Our rehabilitation clinics train people with weak or paralysed legs to walk again. They need a powered walking exoskeleton for the lower body, with two forearm crutches, used with a therapist walking behind.

1. Volume: 60 a year. This is a premium product; safety and low weight come before price.
2. Wearers: up to 100 kg and 1.60 to 1.85 m tall. Hips are 370 to 430 mm wide, hip joint to knee 390 to 450 mm, knee to ankle 380 to 460 mm. One machine must adjust to all of them, between sessions, with hand tools.
3. The standing foot carries 1,000 N.
4. Motion: level walking at 1.2 km/h in steps of up to 400 mm, and sitting down and rising. Hips move 15° back and 100° forward; knees go from straight to 110°.
5. Strength at each hip and knee: 35 N m continuously, 70 N m for short efforts.
6. Supply: 48 V, 300 W on average, one hour of walking. Battery changes need no tools.
7. If power fails or the stop is pressed, each knee must hold 70 N m. Helpers must then be able to seat the wearer even if the electronics have failed.
8. Mass: no more than 24.4 kg with batteries and crutches.
9. Width: no more than 700 mm without crutches, at the widest setting.
10. Hip and knee must leave no gap that closes on a finger.
11. Wearers keep their own shoes on. Whatever touches the body comes off for washing; the rest is wiped with a damp cloth. Use is indoors.
12. The therapist starts steps and reads settings on a hand unit.
13. Service: one planned service a year, at 80,000 strides.

We are a small medical device maker with a general workshop. Nearby suppliers offer casting, moulding, forging, sheet metal, printing, machining, heat treatment, coating, sewing and circuit assembly.

## Design

## What the joints must do

At 1.2 km/h in 400 mm steps, a step takes 1.2 s. The knee bends about 60° and straightens again in roughly 1 s. A smooth motion then peaks near 1.57 × 60 / 0.5 = 188°/s. I rate the knee at 229°/s and the hip at 172°/s.

The wearer's own bones carry the wearer. The machine adds torque at the joints and stands on the floor through plates under the shoes, so its weight does not hang on the body. A rigid backpack joins two legs that run down the outside.

## A slim drive that pulls evenly

| Choice | Taken | Set aside | Why |
|---|---|---|---|
| Joint drive | Ball screw, ropes, round sector | Screw with a crank | Over the 115° hip range a crank's lever falls to cos 57.5° = 0.54 of its best |
| | | Motor and strain-wave gear on the joint axis | Motor 30 mm, gear about 30, brake 32: some 92 mm across the knee, against 51 over my bearing caps |
| Ankle | Sprung | Driven | Bought drive parts alone add about 0.6 kg to each foot |
| Leg length | Telescopes | Exchangeable legs | In 20 mm steps, four thighs and five shanks to stock |

The screw has a 2.5 mm lead and the ropes pull at 40 mm radius, so the ratio is 2π × 40 / 2.5 = 100.5. The motor gives 0.45 N m continuously and 1 N m at peak. At an assumed efficiency of 0.8 the joint gets 36 and 80 N m; the continuous rating of 40 N m in the program would need 0.88.

At 80 N m the thrust is 80 / 0.04 = 2 kN. Four 1.6 mm ropes share it at 500 N each and break at 2.3 kN, a factor of 4.6. The knee brake's full 100 N m brings 628 N, a factor of 3.7. They run over idlers of 36 mm pitch diameter, 22.5 rope diameters, in fitted grooves of nitrided steel. An angular-contact pair takes the thrust, and a size 9 rail guides the carriage. Hip travel is 155°, or 108 mm of screw; knee travel is 130°, or 91 mm.

The hip drive stands upright behind its pivot, on the torso side, so the leg does not swing it. The knee drive lies ahead of the thigh tube with its motor toward the hip.

## When the power goes

A spring-applied 1 N m brake on each knee screw holds 1 × 100.5 = 100 N m at the joint. The stop button drops both brakes. With it latched, a sunk release button opens them from the batteries' auxiliary supply, without processor or servo modules, so helpers can lower the wearer. The hips have no brake and go free. That saves mass, but someone must steady the trunk. A wearer with weak hips can still fold forward and fall, so each hip screw needs the knee's brake too, about 0.4 kg for the pair. For flat batteries or a failed auxiliary supply, every brake also needs a guarded mechanical release that helpers work by hand. Those at the hips must stay open until their guards are shut again, so that one helper can work both knees while another holds the trunk. Still to be worked out are the levers and guards of these releases and, for the hips, the brake drivers, loom pins and taller motor covers: the drive board serves only two brakes.

## Fitting the next wearer

- **Hips:** each drive slides 54 mm on two 20 mm cross tubes. The pads open from 343 to 451 mm.
- **Thigh and shank:** ground tubes slide in reamed sleeves, 370 to 475 mm and 350 to 500 mm between axes. A slit clamp holds each; a key in a keyway stops it turning and ends its travel.
- **Strength:** the shank rod, 20 mm outside and 12 mm inside, has a section modulus of 684 mm³. 80 N m gives 117 MPa, against about 500 MPa yield for 7075-T6. The legs' keyways face sideways, on the neutral axis. The cross tubes have only 597 mm³, and the upper one's keyways face rearward, where the hip's torque bends it. Their stress at the widest setting, and the fatigue of all these tubes, must be worked out before release.
- **Seating:** a sprung pin unlocks the leg so it can splay up to 30°.

## Ankle, sole and fingers

Two die springs of 94 N/mm stand 28 mm either side of the ankle pin. They give 2 × 94 × 28² × π/180 = 2.6 N m a degree, over 10° each way. The foot plate takes the wearer's shoe in a heel cup and a ratchet binding. Toe and heel sensors tell the controller which foot is loaded.

At the knee, a fixed hood ends about 25 mm from the shank's socket. At the hip, the side plates reach over the closing wedge and a rubber lip shuts it from below.

## Power and looms

Two 48 V, 5 Ah batteries hold 480 Wh. Each slides down a rail onto its plug and latches. Each has its own fuse and switch, and ideal diodes stop one charging the other. A 3.3 ohm resistor absorbs returned energy: 58² / 3.3 = 1.0 kW for a moment.

Four servo modules press on a finned heat sink. Braided looms leave both sides of the case; the knee loom runs in a free loop that takes up thigh adjustment. Every loom end is a plug, so a drive comes off without cutting wires. The hand unit sits on magnets behind the pack, on a coiled lead.

## Pieces and how they are made

At 60 robots a year, most moulds and casting tools would serve only 60 to 240 pieces each. I machine, cut and print instead.

| Pieces | Material | Process | What it asks of the shape |
|---|---|---|---|
| Drive frames and plates, sectors, hip slides, ankles, foot plates | 7075-T6 | Milled, anodised | Rounded inside corners; each side plate's bearing seat and pin holes cut in one set-up |
| Leg and width tubes | 7075-T6 | Drawn, ground, hard anodised | Plain rounds, shallow marks |
| Torso frame, pelvis block, heat sink | 6061-T6 | Milled | Pockets open to one side |
| Joint shafts, bearing blocks; motor housings, caps | 7075-T6; 6061-T6 | Turned | Seats bored together |
| Idlers; their pins | 42CrMo4; 100Cr6 | Turned, then nitrided; hardened and ground | Bore ground after nitriding |
| Back plate, thigh bows, strap plates; lid, pelvis plate | 7075-T6; 5052-H32 | Laser-cut, bent where needed | One thickness each |
| Covers, battery cases, hand unit | PA12 | Printed from powder | Mostly 2 mm walls |
| Shin cuffs | ABS | Cut flat, bent hot | Open U |
| Pads, straps, wrap | Foam, padded fabric | Cut, sewn | Flat blanks, shaped over a form where curved |
| Crutch tubes | 6061-T6 | Sawn, drilled, bent | Height holes every 25 mm |

Motors, brakes, screws, rails, bearings, ropes, cells, servo modules and buckles are bought.

## Building and servicing

1. Fit rail and carriage to each drive frame, pass the screw in from above, then add bearings, motor and encoder, with a brake at the knees.
2. Fit one side plate, the idlers, ropes and sector, then the other plate.
3. Tension each rope pair to 250 N through a 25 mm hatch.
4. Join torso, cross tubes and slides. Bolt on the hip drives, then add thighs, knees, shanks and feet.
5. Fit boards and looms, check slack at both ends of every range, then add covers, batteries and harness.

Ropes are wear parts. Each drive's set is renewed yearly or every 100,000 strides, whichever comes first.

## Check against the brief

| Target | Result | Verdict |
|---|---|---|
| Fit of hips, thigh, shank | 343–451, 370–475, 350–500 mm, set by knob and hex keys | Met for lengths and hips; cuff width on the shortest thighs, and the torso's fit at 1.60 and 1.85 m, to be tested |
| 1,000 N on a foot | Each sensor rated 1,500 N; the foot plate, thinned to 2.5 mm in places, is not yet checked in bending | To be tested |
| Hip 15° back, 100° forward | Drive 20° and 135°; the soft wrap meets the thigh near 110° | Drive met; to be tested on wearers with the wrap closed |
| Knee 110° | 130° | Met |
| Sitting down and rising | Hip and knee bend far enough; the ankle gives only 10° | To be tested with crutches and helpers |
| Walking speed | Knee 229°/s against 188 | To be tested |
| 35 and 70 N m | 36 and 80 at efficiency 0.8; the margin at 35 is thin | To be tested |
| One hour at 300 W, 48 V | 480 Wh | Met on paper |
| Battery change | Slides off by hand | Met |
| Knee holds 70 N m; release | 100 N m; release needs one charged battery and the power switch on | Hold met on paper; release missed when both batteries are flat or the auxiliary supply's switch has failed |
| 24.4 kg | About 28 kg, estimated from the pieces | Missed |
| 700 mm width | 2 × (259 + 33) = 584 mm, toes forward | Met |
| Finger gaps | Hood, plates and lip | To be tested with a probe |
| Own shoes | Binding 101 mm wide inside, heel cup 86 mm | To be tested with wide shoes |
| Washing | Back pad, wrap, shoulder straps, shin liners, hip and thigh pads and leg straps come off | Met on the robot; missed on the crutches, whose riveted cuffs and glued grips must be made removable |
| Damp wiping | Covers are vented, not sealed | To be tested |
| Hand unit | Display and seven keys | Met |
| Yearly service | Rope life is an estimate | To be tested on a rig |
| Cost | Premium, no figure set | Not costed |

Mass is the main fault, and the solid aluminium structure is where to look first. With hip brakes, at least 28 + 0.4 − 24.4 = 4.0 kg must come out. Hip slides, drive frames and sectors weigh only about 3.5 kg together, so the rest of the structure must be lightened too, with a new strength sum and weighing. If that falls short, what mass would the clinics accept? On thighs shorter than about 395 mm the knee frame also limits how far the thigh cuff slides outward.

For washing, hip and thigh pads hold by hook and loop, and each leg strap by two M4 screws in a tapped plate; bonded pads and riveted straps would have to stay on. The screws lie bare once the thigh pad or shin liner is peeled off. The 2 mm tape under each hip pad lowers both ends of the hip range by 4 mm, and it still covers 370 to 430 mm.

The model that follows doesn't have the hip brakes, the hand releases, the removable crutch cuffs and grips or the lighter structure yet. It is not fit for release until they are made, the tubes' stress and fatigue are worked out and found safe, the tests still open in the table are passed, and the mass is down to 24.4 kg, or to a figure that the clinics accept.

design.py (build123d, millimetres) builds the pieces and their assembly, and ends with product, the parts list, where each made piece names the folder of its shop programs. Its other words: bodies: what moves as one, the first standing still; joins: how the copies of a body hold; joints: a tree, each at 0 in the pose drawn; stops: copies that meet at the end of a range; couples: gears, screws, belts and cables; followers: pushed along until they touch; springs: their two ends; cables: drawn only; order: each copy with the way it comes from, and how far; show: about six seconds of the product at work; limbs: a latch, tab or flap that bends as part of its piece; carries: the load of its use; yearly: how many are made in a year; spec: the ratings, loads, sizes and flows of such a product; drives: what moves each axis; balances: it walks, flies, swims or balances; harnesses: wires and cables with their ends, holds and runs, cut to length; tolerances: datums, sizes and fits that matter, by piece. Part 1 of 6:

FILE: design.py
"""Powered lower-body exoskeleton for gait training, with its two forearm crutches."""
import math
from collections import defaultdict, namedtuple
from contextlib import contextmanager
from functools import cache

from build123d import *


# ---------------------------------------------------------------- skeleton
HIP_HALF, THIGH, SHANK, ANKLE_HEIGHT = 205, 410, 450, 90
ABDUCTION_DROP, KNEE_INSET, ADDUCTION = 60, 32, 1.5
WIDTH_RANGE, THIGH_RANGE, SHANK_RANGE = (0, 54), (370, 475), (350, 500)  # the hip pads open from 343 to 451
SPLAY, THIGH_TURN, ANKLE_SWING = 30, (-5, 30), 10
LEAN, SEATED = 3, 80
Stance = namedtuple("Stance", "sign hip knee ankle")
STRIDE = {"left": Stance(1, 1, 2, 4), "right": Stance(-1, 18, 13, 6)}

# ---------------------------------------------------------------- threads and fits
PITCH = {2: 0.4, 2.5: 0.45, 3: 0.5, 4: 0.7, 5: 0.8, 6: 1, 8: 1.25, 12: 1.5, 16: 1, 18: 1}
CORE = {2: 1.6, 2.5: 2.05, 3: 2.5, 4: 3.3, 5: 4.2, 6: 5, 8: 6.8, 12: 10.5, 16: 15, 18: 17}
CLEAR = {2: 2.2, 2.5: 2.9, 3: 3.4, 4: 4.5, 5: 5.5, 6: 6.6, 8: 9}
CAP_HEAD = {2: 3.8, 2.5: 4.5, 3: 5.5, 4: 7, 5: 8.5, 6: 10, 8: 13}  # ISO 4762
HEX_KEY = {2: 1.5, 2.5: 2, 3: 2.5, 4: 3, 5: 4, 6: 5, 8: 6}
SMALL_KEY = {2.5: 1.5, 3: 2, 4: 2.5, 5: 3, 6: 4, 8: 5}
SINK = {3: 6.8, 4: 9, 5: 11.2}  # ISO 10642
LEAD_IN, SLIDE_PLAY, PIN_PLAY, PRESS, SLIT = 0.5, 0.05, 0.03, 0.03, 1.5
INSIDE_R = 4.5
RIVET_HOLE, BOARD_T = 4.2, 1.6

# ---------------------------------------------------------------- drives: x from the pivot toward the screw, y up the link, z along the pivot
SCREW_D, LEAD, RAIL_BED, FRONT_WALL = 12, 2.5, 24.5, 6.5
FRAME_HALF, PLATE_T, TOP_WALL, HATCH_D = 14, 3, 8, 25
PLATE_FACE, BOSS_FACE, CAP_FACE, BOSS_D = FRAME_HALF + PLATE_T, 22.5, 25.5, 69
JOINT_BORE, JOINT_SEAT, BEARING_W, BEARING_SHIM = 40, 52, 7, 0.5  # bearing 6808
# Four thin ropes pull each way, in two pairs, and either pair holds the joint alone.
ROPE_R, ROPE_D, ROPE_INSETS, ROPE_Z = 40, 1.6, (9, 12), (9.5, 3)  # the pairs for extension and flexion; the insets are from the screw
ROPE_PAIR = (-0.9, 0.9)  # the two ropes of a pair lie side by side
DRUM_R, DRUM_HALF, GROOVE_W, GROOVE_CUTTER, BLEND_R, BLEND_ANGLE, NIPPLE_D, ROPE_WAY = 42, 13, 3.6, 25, 18, 45, 6.5, 3
IDLER_R, IDLER_RIMS, IDLER_HUB, SHEAVE_W, IDLER_PIN_D, NEEDLE_D, NEEDLE_W, SHROUD_R = 18, (19.3, 19.5), 18.5, 5.2, 12, 16, 10, 20.2  # upper, lower
IDLER_GROOVE, IDLER_RIB, IDLER_WEB, DISH_D, DISH_CORNER, LOWER_HUB_HALF = 1.7, 0.5, 1.2, 32.4, 0.5, 5.4
IDLER_PIN_END, IDLER_PIN_PLAY, IDLER_PIN_EDGE = 9, 0.1, 0.3  # the pins' shoulders stand between the side plates, which keep them in
RAIL_W, RAIL_H, RAIL_SEAT, RAIL_END, RAIL_PITCH, BLOCK_H, BLOCK_L, BLOCK_THREAD = 9, 6, 2.5, 7.5, 20, 10, 50, 3  # size 9 profile rail with the extra-long block
BLOCK_HOLES = [(y, z) for y in (-7.5, 7.5) for z in (-13, 13)]
CARRIAGE_HALF, CARRIAGE_L, UPRIGHT_T, CARRIAGE_BASE, CARRIAGE_SHIM = 13.2, 34, 8, 2.9, 0.3
ROPE_STOP, ROPE_STOP_SEAT, ROPE_STOP_SEAT_D = (4.8, 10), 1.5, 5
# The stud's barrel slides in the carriage and in the skirt of its sleeve nut: from where it stands, the nut takes up 5 mm of rope or lets out 2.
STUD_D, STUD_PROUD, STUD_BARREL, STUD_THREAD, STUD_FLATS, TAKE_UP, STUD_ROOM = 4.8, 2, 15, 14, (3, 4), 5, 6.5
STUD_L, STUD_GRIP = STUD_BARREL + STUD_THREAD + STUD_FLATS[1], STUD_BARREL - 1.5
NUT_D, NUT_FLATS, NUT_THREAD, NUT_SKIRT = 7, 6, 6, STUD_BARREL - STUD_PROUD - UPRIGHT_T + TAKE_UP
TAIL_SEAT, TAIL_SHOULDER, TAIL_W, TAIL_GROOVE = 12.99, 2.5, 5, (13.6, 1.1)  # bearing 686 and its circlip DIN 472
TAIL_CLIP = TAIL_SHOULDER + TAIL_W + 0.1 + TAIL_GROOVE[1]


class Drive(namedtuple("Drive", "name swing screw top floor tail back idlers rail home grooves hatch screws dowels taps cover stub speed")):
    """grooves: for the extension and the flexion ropes, the angles on the sector at which the groove begins and at which it curls in to the nipple."""
    bed = property(lambda self: self.screw + RAIL_BED)
    front = property(lambda self: self.bed + FRONT_WALL)


HIP = Drive("Hip", swing=(-20, 135), screw=86, top=148, floor=-38, tail=-52, back=(24, 32), idlers=(120, -29), rail=(-32, 163), home=9, grooves=((149, -24), (-39, 135)), hatch=(79, 16),
            screws=[*[(113.7, y) for y in (-34, 25, 80, 143)], (28, 143), (28, 50), (41.5, -48)], dowels=[(40, 144), (101, -44)],
            taps=[(42, 104), (42, 66), (88, 72), (88, 44)], cover=87, stub=59, speed=172)
KNEE = Drive("Knee", swing=(0, 130), screw=76, top=202, floor=38, tail=19, back=(18, 29), idlers=(174, 42), rail=(43, 143), home=66, grooves=((145, -3), (52, 196)), hatch=(72, 118),
             screws=[*[(103.7, y) for y in (36, 90, 143, 197)], (23.5, 197), (22, 52), (49.5, 8)], dowels=[(40, 198), (92, 33), (23.5, 63)],  # the last ties the back wall's free end to both plates
             taps=[(52, 96), (52, 140)], cover=133, stub=91, speed=229)
HOOD_R, HOOD_END, STOP_T, STOP_SQUEEZE = 43, -32, 3, 1  # the pad gives one degree before the pins meet
STOP_PIN, STOP_PIN_R, TRACK_W, TRACK_DEPTH = (5, 12), 30.5, 5.2, 3.5
FORK_HALF, FORK_GAP, FORK_END, FORK_ROOT, HINGE_D, LOCK_RISE, LOCK_D, LOCK_THREAD, LOCK_PULL = 16, 8, 12, -27, 10, 18, 10, 16, 10
LOCK_BUSH, LOCK_EYE, LOCK_HEAD = (14, 13), 10, 6.5
SOCKET_HALF, SOCKET_TOP, SOCKET_NECK, SOCKET_END, SOCKET_DEPTH, SOCKET_SCREW = 16, -36.5, -50, -76, 38, -55
SHAFT_WALL, SHAFT_WEB, MAGNET_SEAT, HINGE_THREAD = 3, 3.5, (6.1, 1), 10.5
TONGUE_X, TONGUE_Y, MOUNT_X, MOUNT_SCREWS, MOUNT_DOWELS = 138.5, (50, 136), 130, (60, 93, 126), (76, 110)
MOUNT_DOWEL_HOLE = 6 + PIN_PLAY  # the hip drive slips onto the slide's dowels

# ---------------------------------------------------------------- motors: z up the screw from the frame's top
MOTOR_D, MOTOR_PILOT, MOTOR_FLOOR, MOTOR_TOP, END_CAP_T, RETAINER_T = 54, 22, 16, 61, 3, 2.5
STATOR_D, STATOR_Z, ROTOR_D, ROTOR_BORE, ROTOR_Z, HUB_TOP, JOURNAL_D = 44, (27, 57), 25, 17, (29, 54), 54, 8
MOTOR_SCREWS = [(x, y) for x in (-14, 14) for y in (-9, 9)]
END_CAP_R, BRAKE_R, BRAKE_H, LEAD_Z, KEY_Z, MOTOR_WAIST = 24.5, 17, 32, 23, (32, 44), (48, 31, 50)
MOTOR_SPIGOT, MOTOR_WINDOW, MOTOR_SOCKET_X, CAN_SCREW_R = 42, 12.5, -20.2, 26.7
ENCODER_D, ENCODER_HOLES, ENCODER_WINDOW, DOME_SCREWS = 28, [(0, -10.5), (0, 10.5)], 15, [(0, -19), (0, 19)]
COVER_R, COVER_BACK, COVER_WALL, COVER_SCREW_Z, VENT_PITCH, VENT_W = 30, 8, 2, 9, 8.5, 3

# ---------------------------------------------------------------- legs: x outward, y backward, z up
THIGH_ROD_D, THIGH_ROD_BORE, THIGH_ROD_TOP, THIGH_ROD_L, THIGH_SLEEVE_D, THIGH_SLEEVE = 22, 15, 84, 250, 28, (45, 190)
SHANK_ROD_D, SHANK_ROD_BORE, SHANK_ROD_L, SHANK_SLEEVE_D, SHANK_SLEEVE_END = 20, 12, 248, 25, -235
KEYWAY_W, KEYWAY_DEPTH, TICK_PITCH, TICK_BALL, TICK_DEPTH = 5.1, 2, 10, 4, 0.2  # shallow, round ticks start no crack
SLEEVE_SEAT = (5.1, 1.2)  # takes the tip of a set screw, which is a shear pin and is not drawn tight
CLAMP_HALF, CLAMP_WALL, LUG_HALF, LUG_REACH = 13, 4, 8, 11
KNUCKLE_END, KNUCKLE_FLOOR, KNUCKLE_PINCH, KNUCKLE_KEEPER, KNUCKLE_SAW = -55, -23, (19, -45), -31, (33, -37, 50)
KNUCKLE_CORNERS = [(-21, 8), (14, 5)]
TURN_PIN_R, COLLAR_HALF, COLLAR_X, COLLAR_BACK, COLLAR_SCREWS, COLLAR_CLIP = 16.5, 8, (-24, 13), 27, (-17, 5), -10
# The thigh cuff stands at its innermost, for a thin thigh; it slides outward until its bow lies against the knee motor's cover.
# On thighs shorter than 395 the knee's frame ends that travel sooner.
BRACKET_REACH, BRACKET_TRAVEL, BRACKET_HALF, BRACKET_T, BRACKET_FLANGE, SLOT_WASHER_T = 63, 25, 11, 11, 12, 1.6
FLANGE_Y, FLANGE_SCREWS, FLANGE_DOWELS = 16, (-15, 15), (-6, 6)
SLEEVE_MOUNTS, MOUNT_HALF, MOUNT_PITCH, MOUNT_FLANGE, MOUNT_REACH = (81, 161), 13, 14, 8, 23.5
THIGH_TILT, THIGH_LOOP, THIGH_FRONT, THIGH_BACK, STRAP_W, STRAP_T = 12, 129, -80 - FLANGE_Y, 96 - FLANGE_Y, 50, 3
TAPE_T, STRAP_PLATE_T, RIVET_WASHER_T, STRAP_RIVETS = 2, 4, 1, (-11, 11)  # hook and loop, closed; the tapped plate that clamps a strap's end
CUFF_DROP, CUFF_X, CUFF_HALF, CUFF_FRONT, CUFF_R, CUFF_STRAPS, CUFF_SCREWS = 124, -86, 60, -72, 45, (-37, 37), (-10, 10)
ARM_HALF, ARM_HUB_HALF, ARM_RAMP = 10, 20, (-20, -60)
GUIDE_X, GUIDE_Y, GUIDE_GRIP = 39, (82, 188), (52, 168)

# ---------------------------------------------------------------- ankle: x fore and aft, y up, z outward
ANKLE_HALF, ANKLE_ROOM, ANKLE_W, ANKLE_TOP, ANKLE_SHOULDER, ANKLE_SKIRT, ANKLE_SOCKET = 15, 10, 45, 100, 68, -38, 28
SPRING_X, SPRING_D, SPRING_BORE, SPRING_FITTED, SPRING_FREE = 28, 19.4, 10.4, 46, 51  # ISO 10243 for a hole of 20; red gives 2.6 N m a degree, blue 1.5, yellow 4.1
ROCKER_HALF, ROCKER_NECK, BUSH_D = 9, 12, 14
SEAT_FLOOR, SEAT_CUP = 3, (8.2, 6)  # the cup stays on its screw while the other spring works and this one is slack
ANKLE_SCREWS = [(41.5, 40), (-41.5, 40), (-28, -26), (28, -26)]
ANKLE_DOWEL, ANKLE_DOWELS = (4, 12), [(s * 25, -32) for s in (-1, 1)]  # the cover carries one end of the pin, and these take its shear

# ---------------------------------------------------------------- foot: on the floor under the ankle, x outward
TREAD_T, MIDSOLE_T, FOOT_T, FOOT_WEB, FOOT_X, HEEL_FLOOR = 6, 5, 6, 2.5, -77, 4.5
FOOT_UNDER = TREAD_T + MIDSOLE_T
FOOT_TOP = FOOT_UNDER + FOOT_T
FOOT_SHAPE = [(14, 92, 8), (-126, 92, 45), (-133, -75, 200), (-120, -212, 46), (-24, -212, 46), (-10, -130, 90), (-20, -60, 16), (14, -42, 8)]
ROCKER_SCREWS, SENSORS, SENSOR_D, SENSOR_T, FOOT_HOLE = (-25, -9, 9, 25), [(-70, -135), (FOOT_X, 44)], 30, 2.5, (-1, 46)
PUCK_D, LOAD_DISC_D, LOAD_DISC_T = 20, 64, 3
BINDING_Y, BINDING_HALF, BINDING_SCREWS, INSTEP_TILT = -45, 53, [(x, y) for x in (-22, 22) for y in (-14, 14)], 22
HEEL_SCREWS, FOOT_BOX, FOOT_BOARD_HOLES, FOOT_BOX_SCREWS = [(-16, 72), (16, 72)], (-1, 64), [(-8.5, 9), (8.5, 9)], [(-10, -23), (10, -23)]

# ---------------------------------------------------------------- backpack: x across, y up from the hip axis, z rearward from the frame's front
PACK_Y, PACK_HALF, PACK_DEPTH, PACK_BOTTOM, PACK_TOP, PACK_WALL, PACK_FLOOR, PACK_SILL = 120, 76, 58, 150, 565, 6, 2, 12
THIN_WALL, THIN_SPANS = 2.5, [(250, 313), (345, 396), (417, 483), (504, 543)]
RIM_X = PACK_HALF - PACK_WALL / 2
SINK_Y, SEAM_Y, FINS, FIN_PITCH, FIN_GAP, SINK_T, SINK_BASE = (235, 330), 325.5, 16, 7.2, 5.2, 8, 1.5
LID_T, LID_SCREWS = 3, [(s * RIM_X, y) for s in (-1, 1) for y in (338, 410, 490, 556)]
SINK_SCREWS = [(s * RIM_X, y) for s in (-1, 1) for y in (243, SEAM_Y)]
SEAM_SCREWS, FIN_Y = [(s * 25, SEAM_Y) for s in (-1, 1)], (239, 321)
PELVIS_HALF, PELVIS_CHEEK, PELVIS_BOTTOM, PELVIS_FRONT = 58, 14, 40, 13
CHEEK_X = PELVIS_HALF - PELVIS_CHEEK / 2
PELVIS_SCREWS, PELVIS_DOWELS = [(x, z) for x in (-30, 30) for z in (20, 46)], [(-15, 33), (15, 33)]
APRON_ROWS = (227, 143, 95, 47)
APRON_SCREWS = [(s * x, y) for x, y in ((RIM_X, APRON_ROWS[0]), (22, APRON_ROWS[1]), *[(CHEEK_X, y) for y in APRON_ROWS[1:]]) for s in (-1, 1)]
APRON_SEAM = (0, APRON_ROWS[0] - SEAM_Y)
BACK_SCREWS, BACK_LEDGE, PLATE_WASHER_T = [(x, y) for x in (-RIM_X, RIM_X) for y in (212, 240, 268, 322, 402, 498)], 12, 0.8  # close together where the wrap pulls
BACK_BAR_Y, BACK_BAR_W = 100, 14  # it ties the back plate to the pelvis block behind the lowest webbing
BACK_BAR_SCREWS, BACK_BAR_TAPS = ([(s * x, BACK_BAR_Y) for s in (-1, 1)] for x in (CHEEK_X, RIM_X))
TUBE_D, TUBE_BORE, TUBE_HALF, TUBE_Y, TUBE_Z = 20, 14, 223, (68, 122), 33
SLIDE_X, SLIDE_Y, SLIDE_Z, SLIDE_KEY_X, SLIDE_SCREW, KNOB_AT = (88, 219), (40, 137), (19, 49), 113, (112, 95), (192, 49)
SLIDE_BUSH, SLIDE_BUSHES = (22, 20), (89, 149)
BOSS_TOP, STANDOFF_L, DRIVE_BOARD_Y, CONTROL_BOARD_Y = 8, 30, 297, 475
DRIVE_BOARD, DRIVE_BOARD_HOLES = (134, 150), [(x, y) for x in (-49, 49) for y in (-48, 45)]
SOCKET_PEGS = [(s * x, -70.5) for s in (-1, 1) for x in (8.2, 21.9, 36.6, 59.4)]  # Micro-Fit 3.0 headers
CONTROL_BOARD, CONTROL_BOARD_HOLES = (110, 64), [(x, y) for x in (-49, 49) for y in (-26, 26)]
MODULE, MODULES = (38, 34, 15), [(x, y) for y in (-34, 6) for x in (-21, 21)]
POSTS, POST_L, HANDLE_T, HANDLE_EDGE = [(s * 62, y) for s in (-1, 1) for y in (388, 534)], 28, 12, 5
BULGE_SCREWS, CRADLE_SCREWS = [(s * 41, y) for s in (-1, 1) for y in (456, 512)], [(-20, 532), (20, 532)]
STOP_AT, RELEASE_AT, POWER_AT, LEAD_AT, LOOM_NOTCH, FEED_HOLE = (0, 44), (27, 44), (52, 44), (-54, 46), (170, 196), (218, 33)
LOOM_D, LOOM_WAYS, GROMMET_X, GROMMET_T, NOTCH_FLOOR = {"Hip": 7, "Knee": 8, "Lead": 3.2}, {"Hip": (178, 34), "Knee": (180, 47)}, 68, 8, 24
RESISTOR, RESISTOR_AT, RESISTOR_SCREWS = (38, 25, 12), (0, 452), [(-15, 0), (15, 0)]
THERMOSTAT_AT, THERMOSTAT_L = (24.5, 458), 16
FEED_BUSH, SOUND_HOLES = 15, [(58, y) for y in (474, 480, 486)]
BATTERY, BATTERY_Y, BATTERY_Z, BATTERY_WALL = (70, 76, 295), 245, 40, 1.6
RAIL_SCREWS, BATTERY_FOOT_SCREWS, BATTERY_LID_SCREWS, LATCH_Z = (80, 165, 245), [(-4, -8), (4, -8)], [(x, y) for x in (16, 63) for y in (-32, 32)], 305.6
PLUG_X, PLUG_FLANGE, BATTERY_GAP, BATTERY_LID, RAIL_Z = 28, (-5.5, -3.5), 1.3, (2.5, 5), (65, 265)
PLUG_SCREWS = [(PLUG_X, -11.5), (PLUG_X, 11.5)]
RAIL_TAPER, RAIL_WEDGE, SLOT_FLARE = 14, 5, 2
LATCH_SIDE, LATCH_SCREWS, LATCH_ROOT, LATCH_T, LATCH_D, LATCH_NOSE, LATCH_SWING = 22, (243, 253), 258, 3, 10, 5.5, 6.2

# ---------------------------------------------------------------- hand controller: x along it, z out of its face
CONTROLLER_AT, CONTROLLER_TILT, CONTROLLER_SPLIT, CONTROLLER_H, KEYPAD_Z = (0, 538, 115), 45, 12, 24, 8
CONTROLLER_SHAPE = [(-88, -31, 24), (0, -23, 260), (88, -31, 27), (88, 31, 27), (0, 25, 260), (-88, 31, 24)]
SHELL_SCREWS, MAGNETS, DISPLAY_X, DISPLAY = [(x, y) for x in (-66, 62) for y in (-17, 17)], (-34, 34), -19, (82, 30)
KEYS_X, KEY_REACH, SMALL_KEY_AT, STEP_KEY_AT, SWITCH_H, DISPLAY_HEADER_Y = 45, 11.5, (33, -12), (72, 0), 5, 13
KEY_TRAVEL, KEY_GUARD, PEGS, PEG_R, PEG_H = 0.3, 3, (-9, 9), 7, 4
KEYPAD, CORD_D, COIL_D, COIL_X, COIL_Y, COIL_Z = (150, 42), 5, 14, (-132, -102), (335, 500), 88

# ---------------------------------------------------------------- harness and crutches
BACK_HALF, WING, WING_ANGLE, BACK_T, PAD_T, CUSHION_T, HEM = 82, 78, 32, 2, 12, 5, 45
WRAP_HALF, WRAP_FRONT, WRAP_R, WRAP_Z, WRAP_H, WRAP_T, WEB_T = 160, -122, 76, 182, 238, 3, 1.5
SIDE_WEBS, RING_STRAPS, RING_X = (112, 202, 262), (122, 222), 56
CHEST_X, CHEST_Y, CHEST_Z, SHOULDER_T, SHOULDER_W = 106, -98, 462, 5, 52
BAR_D, LOOP_ANGLE, BUCKLE_X, BUCKLE_BAR = 3.5, 35, 22, 24
CRUTCH_D, CRUTCH_WALL, CRUTCH_LEG_D, CRUTCH_JOINT, CRUTCH_GRIP, CRUTCH_KINK, CRUTCH_ANGLE, CRUTCH_BEND_R, CRUTCH_ARM = 25, 2.3, 20, 450, 935, 985, 12, 100, 141
CRUTCH_HOLES, CRUTCH_PIN_HOLE, CRUTCH_LEG, CRUTCH_ASIDE = [480 + 25 * k for k in range(14)], 6.2, (25, 640), 400
CRUTCH_STANCE = {"left": ((361, -312), (-10, -5.5, -17)), "right": ((-497, -110), (-3, 10, 15))}  # tip on the floor; turns about x, y and z


# ================================================================ features
def sin(a):
    return math.sin(math.radians(a))


def cos(a):
    return math.cos(math.radians(a))


def tan(a):
    return math.tan(math.radians(a))


def polar(r, a, along=0):
    """The point at radius r and angle a, moved along the tangent there."""
    return r * cos(a) - along * sin(a), r * sin(a) + along * cos(a)


def ring_of(r, count, first=45):
    return [polar(r, first + 360 * k / count) for k in range(count)]


def rect(x0, x1, y0, y1, r=0):
    return [(x0, y0, r), (x1, y0, r), (x1, y1, r), (x0, y1, r)]


def centred(w, h, r=0, at=(0, 0)):
    return rect(at[0] - w / 2, at[0] + w / 2, at[1] - h / 2, at[1] + h / 2, r)


def shifted(points, by):
    return [(p[0] + by[0], p[1] + by[1], *p[2:]) for p in points]


def both_sides(half):
    """An outline from its right half, listed from the bottom up."""
    return [*half, *[(-p[0], *p[1:]) for p in half[::-1] if p[0]]]


def arc(r, a0, a1):
    """Corners that round into an arc about the origin."""
    count = math.ceil(abs(a1 - a0) / 100)
    step = (a1 - a0) / count
    return [(*polar(r / cos(step / 2), a0 + step * (k + 0.5)), r) for k in range(count)]


def nose(r, before, after):
    """An arc about the origin, anticlockwise, tangent to the lines from two points."""
    a0, a1 = (math.degrees(math.atan2(p[1], p[0]) + way * math.acos(r / math.hypot(*p[:2]))) for p, way in ((before, 1), (after, -1)))
    return [before, *arc(r, a0, a0 + (a1 - a0) % 360), after]


def facing(axis, at):
    """A plane square to an axis; points on it are (y, z), (x, z) or (x, y)."""
    return {"X": Plane.YZ.offset(at), "Y": Plane.XZ.offset(-at), "Z": Plane.XY.offset(at)}[axis]


AXES = {"X": Vector(1, 0, 0), "Y": Vector(0, 1, 0), "Z": Vector(0, 0, 1)}


def spots(side, at, points):
    """Places on a face, their z pointing out of it: side is "+Z", "-X" and so on."""
    out = AXES[side[1]] * (1 if side[0] == "+" else -1)
    plane = facing(side[1], at)
    return [Plane(plane.from_local_coords(p), x_dir=plane.x_dir, z_dir=out).location for p in points]


def outline(corners):
    """A face from corners (x, y) or (x, y, radius)."""
    points, marks, edges = [Vector(*c[:2]) for c in corners], [], []
    for k, (p, c) in enumerate(zip(points, corners)):
        r = c[2] if len(c) > 2 else 0
        back, on = (points[k - 1] - p).normalized(), (points[(k + 1) % len(points)] - p).normalized()
        half = back.get_angle(on) / 2
        marks.append((p + back * r / tan(half), p + (back + on).normalized() * (r / sin(half) - r), p + on * r / tan(half)) if r else (p, None, p))
    for (start, middle, end), following in zip(marks, marks[1:] + marks[:1]):
        if middle is not None:
            edges.append(Edge.make_three_point_arc(start, middle, end))
        if (following[0] - end).length > 1e-5:
            edges.append(Edge.make_line(end, following[0]))
    return Face(Wire(edges))


def pad(corners, start, end, axis="Z", mode=Mode.ADD):
    extrude(facing(axis, start) * outline(corners), end - start, dir=AXES[axis], mode=mode)


def pocket(corners, start, end, axis="Z"):
    pad(corners, start, end, axis, Mode.SUBTRACT)


def boss(d, start, end, points=((0, 0),), axis="Z", mode=Mode.ADD):
    extrude([facing(axis, start) * (Pos(*p) * Face(Wire.make_circle(d / 2))) for p in points], end - start, dir=AXES[axis], mode=mode)


def bore(d, start, end, points=((0, 0),), axis="Z"):
    boss(d, start, end, points, axis, Mode.SUBTRACT)


def spin(profile, mode=Mode.ADD):
    """Revolves corners (radius, z) about z."""
    revolve(Plane.XZ * outline(profile), Axis.Z, mode=mode)


def sink(side, at, points, profile):
    cutter = Solid.revolve(Plane.XZ * outline(profile), 360, Axis.Z)
    add([place * cutter for place in spots(side, at, points)], mode=Mode.SUBTRACT)


def drill(side, at, points, d, depth, point=False, mouth=0):
    """Holes into a face, with a drill's point if blind, and a 90 degree countersink or lead-in of diameter mouth."""
    top = [(mouth / 2, 0), (d / 2, (d - mouth) / 2)] if mouth else [(d / 2, 0)]
    sink(side, at, points, [(0, 0), *top, (d / 2, -depth), (0, -depth - point * d / 2 / tan(59))])


def seat(side, at, points, d, depth):
    """A reamed or bored seat with its lead-in."""
    drill(side, at, points, d, depth, mouth=d + 2 * LEAD_IN)


def tap(side, at, points, m, depth):
    """Blind tapped holes, drilled three pitches deeper."""
    r, floor = CORE[m] / 2, -depth - 3 * PITCH[m]
    sink(side, at, points, [(0, 0), (m / 2, 0), (m / 2, -depth), (r, -depth), (r, floor), (0, floor - r / tan(59))])


def slot(a, b, w):
    """The outline of a round-ended slot between two centres."""
    angle = math.degrees(math.atan2(b[1] - a[1], b[0] - a[0]))
    return [(p[0] + (q := polar(u * w / 2, angle, v * w / 2))[0], p[1] + q[1], w / 2) for p, u, v in ((a, -1, -1), (b, 1, -1), (b, 1, 1), (a, -1, 1))]


def hexagon(flats):
    return ring_of(flats / 2 / cos(30), 6, 0)


def stepped(start, outside, inside=(), edge=LEAD_IN):
    """The half section of a turned piece from steps (diameter, up to z), its ends chamfered."""
    def side(steps, way):
        points, z = [], start
        for d, to in steps:
            points, z = points + [(d / 2, z), (d / 2, to)], to
        (r0, z0), (r1, z1) = points[0], points[-1]
        return [*([(r0 - way * edge, z0), (r0, z0 + edge)] if r0 and edge else points[:1]), *points[1:-1],
                *([(r1, z1 - edge), (r1 - way * edge, z1)] if r1 and edge else points[-1:])]
    return side(outside, 1) + side(inside or [(0, outside[-1][1])], -1)[::-1]


def end_edges(part, last=True, axis=Axis.Z):
    return part.faces().sort_by(axis)[-1 if last else 0].edges()


# Sheet, webbing and padding: x runs along the blank, y across it, z through it from its underside.
# Steps are ("run", length), ("bend", angle, inner radius) and ("veer", angle, radius), which is a curve cut in the flat.
Strip = namedtuple("Strip", "steps t width corner holes shape k", defaults=(0, 0, (), None, 0.5))


def course(path, t):
    """The steps along corners (x, y, radius); the material lies on the left of the way."""
    legs = [Vector(*b[:2]) - Vector(*a[:2]) for a, b in zip(path, path[1:])]
    steps, used = [], 0
    for corner, a, b in zip(path[1:], legs, legs[1:]):
        angle = math.degrees(math.atan2(a.cross(b).Z, a.dot(b)))
        reach = corner[2] * tan(abs(angle) / 2)
        steps, used = steps + [("run", a.length - used - reach), ("bend", angle, corner[2] - t * (angle > 0))], reach
    return steps + [("run", legs[-1].length - used)]


def start_of(path):
    """Where a strip that follows the path begins."""
    way = (Vector(*path[1][:2]) - Vector(*path[0])).normalized()
    return Plane(Vector(*path[0]), x_dir=way, z_dir=(-way.Y, way.X, 0)).location


def developed(strip, step):
    return step[1] if step[0] == "run" else math.radians(abs(step[1])) * (step[2] + strip.k * strip.t * (step[0] == "bend"))


def middle_of(strip):
    return sum(developed(strip, step) for step in strip.steps) / 2


def pivot(step, t):
    if step[0] == "bend":
        return Axis((0, 0, t + step[2]), (0, -1, 0)) if step[1] > 0 else Axis((0, 0, -step[2]), (0, 1, 0))
    return Axis((0, math.copysign(step[2], step[1]), 0), (0, 0, step[1]))


def after(steps, t):
    """The place that a strip has reached after these steps."""
    here = Location()
    for step in steps:
        if step[0] == "run":
            here *= Pos(step[1], 0, 0)
        else:
            axis = pivot(step, t)
            here *= Pos(axis.position) * Rot(*(axis.direction * abs(step[1]))) * Pos(-axis.position)
    return here


def opening(size):
    """A round hole of this diameter, or a window of (width, height)."""
    return outline(centred(*size, 15)).outer_wire() if isinstance(size, tuple) else Wire.make_circle(size / 2)


def fold(strip):
    """Adds the strip to the part, flat by flat and bend by bend."""
    total = 2 * middle_of(strip)
    blank = outline(strip.shape or rect(0, total, -strip.width / 2, strip.width / 2, strip.corner))
    blank = Face(blank.outer_wire(), [Pos(x % total, y) * opening(size) for x, y, size in strip.holes])
    done, lengths = 0, []
    for k, step in enumerate(strip.steps):
        length = developed(strip, step)
        flat = Pos(-done, 0) * (blank & outline(rect(done, done + length, -999, 999))).faces()[0]
        if step[0] == "run":
            solid = Solid.extrude(flat, (0, 0, strip.t))
        else:
            span = flat.bounding_box()
            solid = Solid.revolve(Plane.YZ * outline(rect(round(span.min.Y, 4), round(span.max.Y, 4), 0, strip.t)), abs(step[1]), pivot(step, strip.t))
        lengths.append(after(strip.steps[:k], strip.t) * solid)
        done += length
    add(lengths)


def laid_on(steps, under, t):
    """The steps of a strip t thick that lies on top of one that is under thick."""
    return [(s[0], s[1], s[2] + (under if s[1] < 0 else -t)) if s[0] == "bend" else s for s in steps]


def other_hand(steps):
    return [(s[0], -s[1], s[2]) if s[0] == "veer" else s for s in steps]


# ================================================================ standard parts
def shank_of(m, length):
    tip = min(0.12 * m, 0.6)
    return [(0, -length), (m / 2 - tip, -length), (m / 2, tip - length)]


@cache
def make_cap_screw(m, length):
    r = CAP_HEAD[m] / 2
    with BuildPart() as screw:
        spin([*shank_of(m, length), (m / 2, 0), (r, 0), (r, 0.9 * m), (r - 0.1 * m, m), (0, m)])
        pocket(hexagon(HEX_KEY[m]), 0.45 * m, m)
    return screw.part


@cache
def make_button_screw(m, length):
    with BuildPart() as screw:
        spin([*shank_of(m, length), (m / 2, 0), (0.95 * m, 0), (0.95 * m, 0.1 * m), (0.75 * m, 0.35 * m), (0.42 * m, 0.55 * m), (0, 0.55 * m)])
        pocket(hexagon(SMALL_KEY[m]), 0.2 * m, m)
    return screw.part


@cache
def make_countersunk_screw(m, length):
    with BuildPart() as screw:
        spin([*shank_of(m, length), (m / 2, -0.62 * m), (1.12 * m, 0), (0, 0)])
        pocket(hexagon(SMALL_KEY[m]), -0.44 * m, 0)
    return screw.part


@cache
def make_set_screw(m, length):
    with BuildPart() as screw:
        spin([*shank_of(m, length), (m / 2, 0), (0, 0)])
        pocket(hexagon(m / 2), -0.39 * min(length, 2 * m), 0)
    return screw.part


@cache
def make_tapping_screw(d, length):
    with BuildPart() as screw:
        spin([(0, -length), (0.1 * d, -length), (d / 2, 0.8 * d - length), (d / 2, 0), (0.95 * d, 0), (0.95 * d, 0.48 * d), (0.62 * d, 0.83 * d), (0, 0.83 * d)])
        pocket(centred(d, 0.2 * d), 0.4 * d, d)
        pocket(centred(0.2 * d, d), 0.4 * d, d)
    return screw.part


@cache
def make_dowel(d, length):
    with BuildPart() as dowel:
        spin(stepped(0, [(d, length)], edge=d / 10))
    return dowel.part


@cache
def make_rivet(d, grip):
    head = [(d / 2, 0), (0.875 * d, 0), (0.6 * d, 0.42 * d), (0, 0.6 * d)]
    with BuildPart() as rivet:
        spin([*head, *[(r, -grip - z) for r, z in head[::-1]]])
    return rivet.part


def nut(m, flats, height):
    with BuildPart() as part:
        pad(hexagon(flats), 0, height)
        bore(m, 0, height)
    return part.part


def sleeve(inside, outside, length, edge=0, start=0):
    with BuildPart() as part:
        spin(stepped(start, [(outside, start + length)], [(inside, start + length)], edge))
    return part.part


def make_rope_nut():
    with BuildPart() as sleeve_nut:
        add(nut(4, NUT_FLATS, NUT_SKIRT + NUT_THREAD))
        add(sleeve(4, NUT_D, NUT_SKIRT + 1))
        bore(STUD_D + 0.1, 0, NUT_SKIRT)
    return sleeve_nut.part


def make_plate_washer():
    return sleeve(3.2, 9, PLATE_WASHER_T)


def make_slot_washer():
    return sleeve(6.4, 12, SLOT_WASHER_T)


def make_rotor_nut():
    return nut(8, 13, 4)


def make_pin_washer():
    return sleeve(5.3, 15, 1.2)


def make_rivet_washer():
    return sleeve(4.3, 12, RIVET_WASHER_T)


def make_board_spacer():
    return sleeve(2.2, 4.5, 2)


def make_magnet():
    return sleeve(0, 6, 2.5, 0.2)


def make_catch_magnet():
    return make_magnet()


def make_joint_bearing_inner():
    return sleeve(JOINT_BORE, 44, BEARING_W)


def make_joint_bearing_outer():
    return sleeve(44.1, JOINT_SEAT, BEARING_W, 0.3)


def make_bearing_shim():
    return sleeve(JOINT_SEAT - 6, JOINT_SEAT - 0.2, BEARING_SHIM)


def make_thrust_bearing_inner():
    return sleeve(JOURNAL_D, 12.5, BEARING_W)


def make_thrust_bearing_outer():
    return sleeve(12.6, MOTOR_PILOT, BEARING_W, 0.3)


def make_tail_bearing_inner():
    return sleeve(6, 8.2, TAIL_W)


def make_tail_bearing_outer():
    return sleeve(8.5, 13, TAIL_W, 0.3)


def make_needle_bearing():
    return sleeve(IDLER_PIN_D, NEEDLE_D, NEEDLE_W, 0.3, -NEEDLE_W / 2)


# ================================================================ hip and knee drives
HIP_STOP_ANGLE = -90 - HIP.swing[0]
HIP_STOP = [polar(r, HIP_STOP_ANGLE, FORK_HALF + STOP_T) for r in (47, 62)]
HIP_HEEL = [(HIP_STOP[1][0] + 1, HIP.tail), (HIP.front, HIP.tail, 14)]
# The hip's side plates reach over the wedge between fork and heel, 1 mm from the fork. Their edge meets the fork at 65 degrees or more, so it pushes a finger
# off, and a rubber lip, whose tip slides down the knuckle, shuts the wedge from below
PLATE_R, CHEEK_AT, CHEEK_ARC, LIP_AT = BOSS_D / 2 + 0.5, polar(34, -54), (216, 300), 66
HIP_CHEEK = [*shifted(arc(PLATE_R, *CHEEK_ARC), CHEEK_AT), (48, HIP.tail, 8)]
LIP_ROOT, LIP_SWING = 19, 56
HIP_LIP = Strip([("run", LIP_ROOT), ("bend", 47, 4), ("run", 37)], 2, 2 * DRUM_HALF - 2, 2)
# Its hood follows the round drum at 1 mm and ends 25 mm short of the shank's socket, so that no gap closes on a finger.
KNEE_CHIN = [(*polar(HOOD_R + 4, HOOD_END), 2), (53, -8, 30), (60, KNEE.tail, 8), (87, KNEE.tail, 3), (89, 27, INSIDE_R), (KNEE.front, 29, 5)]
MOUNT_HOLES = [(MOUNT_REACH, y + s * MOUNT_PITCH / 2) for y in SLEEVE_MOUNTS for s in (-1, 1)]
CAP_SCREWS = ring_of(JOINT_SEAT / 2 + 4, 4)


def rail_holes(drive):
    return [RAIL_END + y for y in range(0, int(drive.rail[1] - RAIL_END), RAIL_PITCH)]


def rail_screws(drive):
    """Heights of the rail's screws: one in every second hole, and one in the last."""
    holes = [drive.rail[0] + y for y in rail_holes(drive)]
    return sorted({*holes[::2], holes[-1]})


def idler_centres(drive):
    return [(drive.screw - inset - IDLER_R, y) for inset, y in zip(ROPE_INSETS, drive.idlers)]


def frame_window(drive):
    roof = drive.top - TOP_WALL
    return [(drive.back[1], roof, INSIDE_R), (drive.bed, roof, INSIDE_R), (drive.bed, drive.floor, INSIDE_R)]


def wall_relief(drive, low, high):
    """The back wall is thinner between its screws"""
    thin, full = drive.back[0] + 4, drive.back[1]
    return [(full, low, 1), (thin, low + 5, INSIDE_R), (thin, high - 5, INSIDE_R), (full, high, 1)]


def shroud(drive, end):
    """From the window's floor round under the lower idler, whose ropes it keeps in their grooves."""
    centre = idler_centres(drive)[1]
    start = math.degrees(math.asin((drive.floor - centre[1]) / SHROUD_R))
    return shifted([polar(SHROUD_R, start), *arc(SHROUD_R, start, end), polar(SHROUD_R, end)], centre)


def frame_holes(drive):
    for side, at in (("+Z", FRAME_HALF), ("-Z", -FRAME_HALF)):
        tap(side, at, drive.screws, 3, 6.5)
    bore(4, -FRAME_HALF, FRAME_HALF, drive.dowels)
    seat("+Y", drive.top, [(drive.screw, 0)], MOTOR_PILOT, TOP_WALL)
    drill("+Y", drive.top, shifted(MOTOR_SCREWS, (drive.screw, 0)), 4, TOP_WALL)
    drill("-Y", drive.tail, [(drive.screw, 0)], 10.5, drive.floor - drive.tail)
    drill("-Y", drive.tail - 1, [(drive.screw, 0)], TAIL_SEAT, drive.floor - TAIL_SHOULDER + 1 - drive.tail)
    bore(TAIL_GROOVE[0], drive.floor - TAIL_CLIP, drive.floor - TAIL_CLIP + TAIL_GROOVE[1], [(drive.screw, 0)], "Y")
    lowest = round(drive.home + ROPE_R * math.radians(drive.swing[0])) + STUD_PROUD - STUD_L - TAKE_UP - 3
    for s in (-1, 1):  # room for the rope studs' tips, drawn right up
        pocket([(drive.screw - 22, lowest), (drive.screw - 6, lowest, INSIDE_R), (drive.screw - 6, drive.floor), (drive.screw - 22, drive.floor)], *sorted((s * STUD_ROOM, s * FRAME_HALF)))
    drill("+X", drive.front, [(y, 0) for y in rail_screws(drive)], 3, FRONT_WALL)
    bore(7, *drive.back, [(y, 0) for y in rail_screws(drive) if y > 50], "X")  # the driver's way to the rail


def make_hip_frame():
    with BuildPart() as frame:
        tongue = [(HIP.front, TONGUE_Y[0], 6.5), (TONGUE_X, TONGUE_Y[0], 3), (TONGUE_X, TONGUE_Y[1], 3), (HIP.front, TONGUE_Y[1], INSIDE_R)]
        pad([*HIP_HEEL, *tongue, (HIP.front, HIP.top), (HIP.back[0], HIP.top, 4), (HIP.back[0], 41, 2), (HIP.back[1], 41, 2), *wall_relief(HIP, 58, 128), *frame_window(HIP), *shroud(HIP, -160), *HIP_STOP],
            -FRAME_HALF, FRAME_HALF)
        frame_holes(HIP)
        bore(CLEAR[8], -FRAME_HALF, FRAME_HALF, [(MOUNT_X, y) for y in MOUNT_SCREWS])
        bore(MOUNT_DOWEL_HOLE, -FRAME_HALF, FRAME_HALF, [(MOUNT_X, y) for y in MOUNT_DOWELS])
        for side, at in (("+Z", FRAME_HALF), ("-Z", -FRAME_HALF)):
            drill(side, at, [(MOUNT_X, y) for y in MOUNT_SCREWS], 14, 7)
    return frame.part


def make_knee_frame():
    with BuildPart() as frame:
        hood = [(HOOD_R, 21), *arc(HOOD_R, 0, HOOD_END), polar(HOOD_R, HOOD_END)]
        back = [(KNEE.back[0], KNEE.top, 4), (KNEE.back[0], 40, 1), (25.5, 40, 1), (25.5, 50, 8), (KNEE.back[1], 57, 8)]
        pad([*KNEE_CHIN, (KNEE.front, KNEE.top), *back, *wall_relief(KNEE, 96, 146), *frame_window(KNEE), *shroud(KNEE, -96), *hood], -FRAME_HALF, FRAME_HALF)
        frame_holes(KNEE)
        bore(CORE[5], -FRAME_HALF, FRAME_HALF, MOUNT_HOLES)
        for side, at in (("+Z", FRAME_HALF), ("-Z", -FRAME_HALF)):
            drill(side, at, MOUNT_HOLES, 5, 11)
    return frame.part


IDLER_PIN_SEAT = {1: IDLER_PIN_END + PIN_PLAY, -1: IDLER_PIN_END - 0.01 - PRESS}  # the pins' ends slip into plate A and are pressed into plate B


def side_plate(drive, hand):
    neck, chin = ((HIP.back[0], 56, 20), [*HIP_CHEEK, HIP_HEEL[1]]) if drive is HIP else ((KNEE.back[0], 62, 20), KNEE_CHIN)
    lower = [*nose(PLATE_R, neck, chin[0]), *chin[1:]]
    with BuildPart() as plate:
        pad([(drive.front, drive.top), (drive.back[0], drive.top, 4), *lower], FRAME_HALF, PLATE_FACE)
        boss(BOSS_D, PLATE_FACE, BOSS_FACE)
        seat("+Z", BOSS_FACE, [(0, 0)], JOINT_SEAT, BOSS_FACE - FRAME_HALF)  # J7
        bore(3, FRAME_HALF, BOSS_FACE, CAP_SCREWS + drive.taps)
        bore(CLEAR[3], FRAME_HALF, PLATE_FACE, drive.screws)
        bore(STOP_PIN[0], FRAME_HALF, BOSS_FACE, [(STOP_PIN_R, 0)])
        bore(HATCH_D, FRAME_HALF, PLATE_FACE, [drive.hatch])  # spanners reach the rope's nut and stud here, with the drive shut
        if drive is KNEE:
            bore(CLEAR[5], FRAME_HALF, PLATE_FACE, MOUNT_HOLES)
        seat("-Z", FRAME_HALF, drive.dowels, 4, PLATE_T)
        seat("-Z", FRAME_HALF, idler_centres(drive), IDLER_PIN_SEAT[hand], PLATE_T)
        if hand < 0:
            mirror(about=Plane.XY, mode=Mode.REPLACE)
    return plate.part


def make_hip_plate_a():
    return side_plate(HIP, 1)


def make_hip_plate_b():
    return side_plate(HIP, -1)


def make_knee_plate_a():
    return side_plate(KNEE, 1)


def make_knee_plate_b():
    return side_plate(KNEE, -1)


def make_face_strip():
    with BuildPart() as strip:
        pad(rect(0, 150, -FRAME_HALF, FRAME_HALF, 2), 0, 0.5)
    return strip.part


def make_hatch_plug():
    return turned(stepped(0.2 - PLATE_T, [(HATCH_D + SLIDE_PLAY, 0), (HATCH_D + 2.5, 0.8)], [(HATCH_D - 2, 0), (0, 0.8)], 0.3))

def groove_line(drive, k, out=0):
    """The line of the extension (0) or flexion (1) ropes on the sector, moved out by out. It curls in to the nipple on the idlers' radius, with no edge."""
    start, curl = drive.grooves[k]
    bows = [((0, 0), ROPE_R, start, curl), (polar(ROPE_R - BLEND_R, curl), BLEND_R, curl, curl + math.copysign(BLEND_ANGLE, curl - start))]
    return Wire([Edge.make_three_point_arc(*shifted([polar(r + out, a) for a in (a0, (a0 + a1) / 2, a1)], centre)) for centre, r, a0, a1 in bows])


def nipple_at(drive, k):
    return groove_line(drive, k) @ 1


def rope_slot(drive, k):
    """From a nipple straight out of the drum."""
    return [tuple(p)[:2] for p in (nipple_at(drive, k), nipple_at(drive, k).normalized() * (DRUM_R + ROPE_WAY))]


def arc_slot(r, a0, a1, w):
    """The outline of a round-ended slot about the origin."""
    outer, inner = r + w / 2, r - w / 2
    return [(*polar(outer, a0, -w / 2), w / 2), *arc(outer, a0, a1), (*polar(outer, a1, w / 2), w / 2),
            (*polar(inner, a1, w / 2), w / 2), *arc(inner, a1, a0), (*polar(inner, a0, -w / 2), w / 2)]


def drum_features(drive):
    """Hub, rope grooves, the seats of the ropes' nipples, and the tracks whose ends stop the joint both ways"""
    boss(JOINT_BORE + 3.6, -FRAME_HALF, FRAME_HALF)
    seat("+Z", FRAME_HALF, [(0, 0)], JOINT_BORE, 2 * FRAME_HALF)
    track = arc_slot(STOP_PIN_R, drive.swing[0] - STOP_SQUEEZE * (drive is HIP), drive.swing[1], TRACK_W)
    for s in (-1, 1):
        pocket(track, *sorted((s * DRUM_HALF, s * (DRUM_HALF - TRACK_DEPTH))))
        for k, z in enumerate(ROPE_Z):
            groove = Face(groove_line(drive, k, (GROOVE_CUTTER - ROPE_D) / 2).offset_2d(GROOVE_CUTTER / 2))
            extrude(Pos(0, 0, s * z - GROOVE_W / 2) * groove, GROOVE_W, dir=(0, 0, 1), mode=Mode.SUBTRACT)
            pocket(slot(*rope_slot(drive, k), ROPE_WAY), *sorted((s * (z + GROOVE_W / 2), s * DRUM_HALF)))  # lets a pair of ropes in from the face, with its nipple
    bore(NIPPLE_D, -DRUM_HALF, DRUM_HALF, [nipple_at(drive, k) for k in (0, 1)])


THROAT_ANGLE, HIP_DRUM_END = -55, 164
THROAT = polar(DRUM_R, THROAT_ANGLE, (DRUM_R * cos(THROAT_ANGLE) - SOCKET_HALF) / sin(THROAT_ANGLE))


def make_hip_sector():
    end = -ABDUCTION_DROP - FORK_END
    fork = [(-FORK_HALF, end, 1), (-FORK_GAP, end, 1), (-FORK_GAP, FORK_ROOT, INSIDE_R), (FORK_GAP, FORK_ROOT, INSIDE_R), (FORK_GAP, end, 1), (FORK_HALF, end, 1)]
    drum = [(*THROAT, INSIDE_R), *arc(DRUM_R, THROAT_ANGLE, HIP_DRUM_END), (*polar(DRUM_R, HIP_DRUM_END, 4), 2)]
    with BuildPart() as sector:
        pad([*fork, *drum, (-28, -4, 6.5), (-28, -12, 12), (-FORK_HALF, -26, 8)], -DRUM_HALF, DRUM_HALF)
        drum_features(HIP)
        bore(HINGE_D, -FORK_HALF, FORK_HALF, [(-ABDUCTION_DROP, 0)], "X")
        drill("+X", FORK_HALF, [(-ABDUCTION_DROP, 0)], 14.5, 2)
        bore(LOCK_THREAD, -FORK_HALF, -FORK_GAP, [(LOCK_RISE - ABDUCTION_DROP, 0)], "X")
    return sector.part


def make_knee_sector():
    with BuildPart() as sector:
        pad([(-SOCKET_HALF, SOCKET_NECK), (SOCKET_HALF, SOCKET_NECK), (*THROAT, INSIDE_R), *arc(DRUM_R, THROAT_ANGLE, 180 - THROAT_ANGLE), (-THROAT[0], THROAT[1], INSIDE_R)],
            -DRUM_HALF, DRUM_HALF)
        pad(rect(-SOCKET_HALF, SOCKET_HALF, SOCKET_NECK, SOCKET_TOP), -SOCKET_HALF, SOCKET_HALF)
        pad(centred(2 * SOCKET_HALF, 2 * SOCKET_HALF, 13), SOCKET_END, SOCKET_NECK, "Y")
        drum_features(KNEE)
        pocket(arc_slot(29.5, 150, 205, 9), -DRUM_HALF, DRUM_HALF)  # for lightness, behind the side plates
        seat("-Y", SOCKET_END, [(0, 0)], SHANK_SLEEVE_D, SOCKET_DEPTH)
        drill("-Y", SOCKET_END, [(0, 0)], SHANK_ROD_D + 1, SOCKET_DEPTH + 9, point=True)
        bore(5, -SOCKET_HALF, SOCKET_HALF, [(SOCKET_SCREW, 0)], "X")
    return sector.part


def make_stop_pin():
    return make_dowel(*STOP_PIN)


def make_stop_pad():
    with BuildPart() as stop:
        pad(centred(9, 2 * DRUM_HALF, 1), 0, STOP_T)
    return stop.part


def make_hip_lip():
    return folded(HIP_LIP)


def joint_shaft_section():
    end = FRAME_HALF + BEARING_W
    journal = JOINT_BORE + 0.01  # k5
    outside = [(journal, 0.5 - FRAME_HALF), (JOINT_BORE + 2 * PRESS, FRAME_HALF - 0.5), (journal, end)]
    return [*stepped(-end, outside)[:-2], *stepped(-end, [(JOINT_BORE - 2 * SHAFT_WALL, end - SHAFT_WEB), (0, end - MAGNET_SEAT[1]), (MAGNET_SEAT[0], end)], edge=0)[-3::-1]]


BEARING_CAP = stepped(BOSS_FACE - 1, [(JOINT_SEAT - 0.1, BOSS_FACE), (BOSS_D, CAP_FACE)], [(JOINT_SEAT - 4, BOSS_FACE), (ENCODER_WINDOW, CAP_FACE)], 0.3)


def turned(section):
    with BuildPart() as part:
        spin(section)
    return part.part


def make_joint_shaft():
    return turned(joint_shaft_section())


def make_bearing_cap():
    with BuildPart() as cap:
        spin(BEARING_CAP)
        drill("+Z", CAP_FACE, CAP_SCREWS, CLEAR[3], CAP_FACE - BOSS_FACE, mouth=SINK[3])
        bore(2, BOSS_FACE, CAP_FACE, ENCODER_HOLES)
        bore(3, BOSS_FACE, CAP_FACE, DOME_SCREWS)
    return cap.part


def make_encoder_board():
    with BuildPart() as board:
        boss(ENCODER_D, 0, BOARD_T)
        bore(CLEAR[2], 0, BOARD_T, ENCODER_HOLES)
    return board.part


def make_encoder_cap():
    with BuildPart() as cap:
        spin([(15, 0), (24, 0), (23, 7.5, 3), (0, 7.5), (0, 6), (15, 6)])
        bore(CLEAR[3], 0, 8, DOME_SCREWS)
        bore(6.2, 3, 8, DOME_SCREWS)
        pocket(rect(-25, -12, -4, 4), 0, 5.6)  # the lead's way out
    return cap.part


def make_hip_pad():
    with BuildPart() as cushion:
        boss(74, 0, 6)
    return cushion.part


IDLER_ROOT = IDLER_R - ROPE_D / 2
NEEDLE_SEAT, UPPER_HUB_HALF, RIM_HALVES = NEEDLE_D - PRESS, FRAME_HALF - 0.2, [z + SHEAVE_W / 2 for z in ROPE_Z]
UPPER_IDLER = stepped(-UPPER_HUB_HALF, [(IDLER_HUB, -RIM_HALVES[0]), (2 * IDLER_RIMS[0], RIM_HALVES[0]), (IDLER_HUB, UPPER_HUB_HALF)], [(NEEDLE_SEAT, UPPER_HUB_HALF)], 0.3)
LOWER_FACE = [(IDLER_RIMS[1], RIM_HALVES[1] - 0.3), (IDLER_RIMS[1] - 0.3, RIM_HALVES[1]), (DISH_D / 2, RIM_HALVES[1]),
              (DISH_D / 2, LOWER_HUB_HALF), (NEEDLE_SEAT / 2 + 0.3, LOWER_HUB_HALF), (NEEDLE_SEAT / 2, LOWER_HUB_HALF - 0.3)]
LOWER_IDLER = [*LOWER_FACE, *[(r, -z) for r, z in LOWER_FACE[::-1]]]
IDLER_WAIST = (IDLER_HUB, SHEAVE_W / 2 - ROPE_Z[0], ROPE_Z[0] - SHEAVE_W / 2)  # the ball nut passes between the upper idler's two sheaves
DISH_FLOORS = (IDLER_WAIST[2] + IDLER_WEB, IDLER_WEB / 2)
IDLER_NEEDLES = ((-8.5, 8.5), (0,))
RACE_R, STUB_R, RACE_HALF = (IDLER_PIN_D - 0.01) / 2, (IDLER_PIN_END - 0.01) / 2, FRAME_HALF - IDLER_PIN_PLAY
IDLER_PIN_TOP = [(RACE_R, RACE_HALF - IDLER_PIN_EDGE), (RACE_R - IDLER_PIN_EDGE, RACE_HALF), (STUB_R, RACE_HALF),
                 (STUB_R, PLATE_FACE - IDLER_PIN_EDGE), (STUB_R - IDLER_PIN_EDGE, PLATE_FACE), (0, PLATE_FACE)]
IDLER_PIN = [*[(r, -z) for r, z in IDLER_PIN_TOP[::-1]], *IDLER_PIN_TOP]
IDLER_PIN_ROUNDS = [(2 * STUB_R, -PLATE_FACE, -RACE_HALF), (2 * RACE_R, -RACE_HALF, RACE_HALF), (2 * STUB_R, RACE_HALF, PLATE_FACE)]
CIRCLIP_GROOVES = [(11.5, s * 5.6, s * 6.7) for s in (-1, 1)]  # DIN 471


def sheaves(k):
    """Each rope of the upper (0) or lower (1) idler lies in a groove that fits it, with a low rib between the two of a pair; both faces are dished for lightness."""
    for s in (-1, 1):
        levels = [s * ROPE_Z[k] + aside for aside in ROPE_PAIR]
        for z in levels:
            spin(slot((IDLER_ROOT + IDLER_GROOVE / 2, z), (2 * IDLER_R, z), IDLER_GROOVE), Mode.SUBTRACT)
        turn_groove(2 * (IDLER_ROOT + IDLER_RIB), *levels)
        spin(rect(IDLER_HUB / 2, DISH_D / 2, s * DISH_FLOORS[k], s * PLATE_FACE, DISH_CORNER), Mode.SUBTRACT)


def turn_groove(d, z0, z1):
    spin(rect(d / 2, d + 20, *sorted((z0, z1))), Mode.SUBTRACT)


def make_upper_idler():
    with BuildPart() as idler:
        spin(UPPER_IDLER)
        turn_groove(*IDLER_WAIST)
        sheaves(0)
    return idler.part


def make_lower_idler():
    with BuildPart() as idler:
        spin(LOWER_IDLER)
        sheaves(1)
    return idler.part


def make_upper_idler_pin():
    return turned(IDLER_PIN)


def make_lower_idler_pin():
    with BuildPart() as pin:
        spin(IDLER_PIN)
        for groove in CIRCLIP_GROOVES:
            turn_groove(*groove)
    return pin.part


def make_circlip():
    with BuildPart() as ring:
        add(sleeve(CIRCLIP_GROOVES[0][0], 15, 1))
        pocket(rect(0, 10, -1, 1), 0, 1)
    return ring.part


def make_tail_circlip():
    with BuildPart() as ring:
        add(sleeve(10.4, TAIL_GROOVE[0], 1))
        pocket(rect(0, 10, -1.5, 1.5), 0, 1)
    return ring.part


def make_rope_nipple():
    return sleeve(0, NIPPLE_D - 0.1, DRUM_HALF, 0.3, 0.5)


def make_rope_stud():
    flats, length = STUD_FLATS
    with BuildPart() as stud:
        spin(stepped(-STUD_L, [(4, -STUD_BARREL), (STUD_D, 0)], edge=0.4))
        bore(2 * ROPE_PAIR[1] + ROPE_D, -STUD_GRIP, 0)  # swaging closes it round both ropes
        for s in (-1, 1):
            pocket(centred(2, 6, at=(s * (flats / 2 + 1), 0)), -STUD_L, length - STUD_L)  # a spanner holds it here while the nut is turned
    return stud.part


def make_rope_stop():
    return sleeve(0, *ROPE_STOP, 0.2)


def guide_rail(drive):
    length = drive.rail[1]
    holes = [(0, y) for y in rail_holes(drive)]
    with BuildPart() as rail:
        pad(rect(-RAIL_W / 2, RAIL_W / 2, 0, length), 0, RAIL_H)
        for s in (-1, 1):
            pocket(centred(1.6, 1.6, at=(s * RAIL_W / 2, 4)), 0, length, "Y")
        bore(3.5, 0, RAIL_H, holes)
        bore(6, RAIL_SEAT, RAIL_H, holes)
    return rail.part


def rail_block():
    with BuildPart() as block:
        pad(centred(20, BLOCK_L, 1), 2, BLOCK_H)
        pocket(centred(RAIL_W + 0.06, BLOCK_L), 2, RAIL_H + 0.03)
        for s in (-1, 1):
            pad(centred(1.5, 1.54, at=(s * RAIL_W / 2, 4)), -BLOCK_L / 2, BLOCK_L / 2, "Y")
        bore(3, BLOCK_H - BLOCK_THREAD - 0.8, BLOCK_H, BLOCK_HOLES)
    return block.part


def make_hip_rail():
    return guide_rail(HIP)


def make_knee_rail():
    return guide_rail(KNEE)


def make_hip_rail_block():
    return rail_block()


def make_knee_rail_block():
    return rail_block()


CARRIAGE_BACK = RAIL_BED - BLOCK_H - CARRIAGE_SHIM
ROPE_ENDS = [[(-inset, s * z) for s in (-1, 1)] for inset, z in zip(ROPE_INSETS, ROPE_Z)]
ROPE_SLOT_END = ROPE_D / 2 + 0.1 - ROPE_INSETS[1]
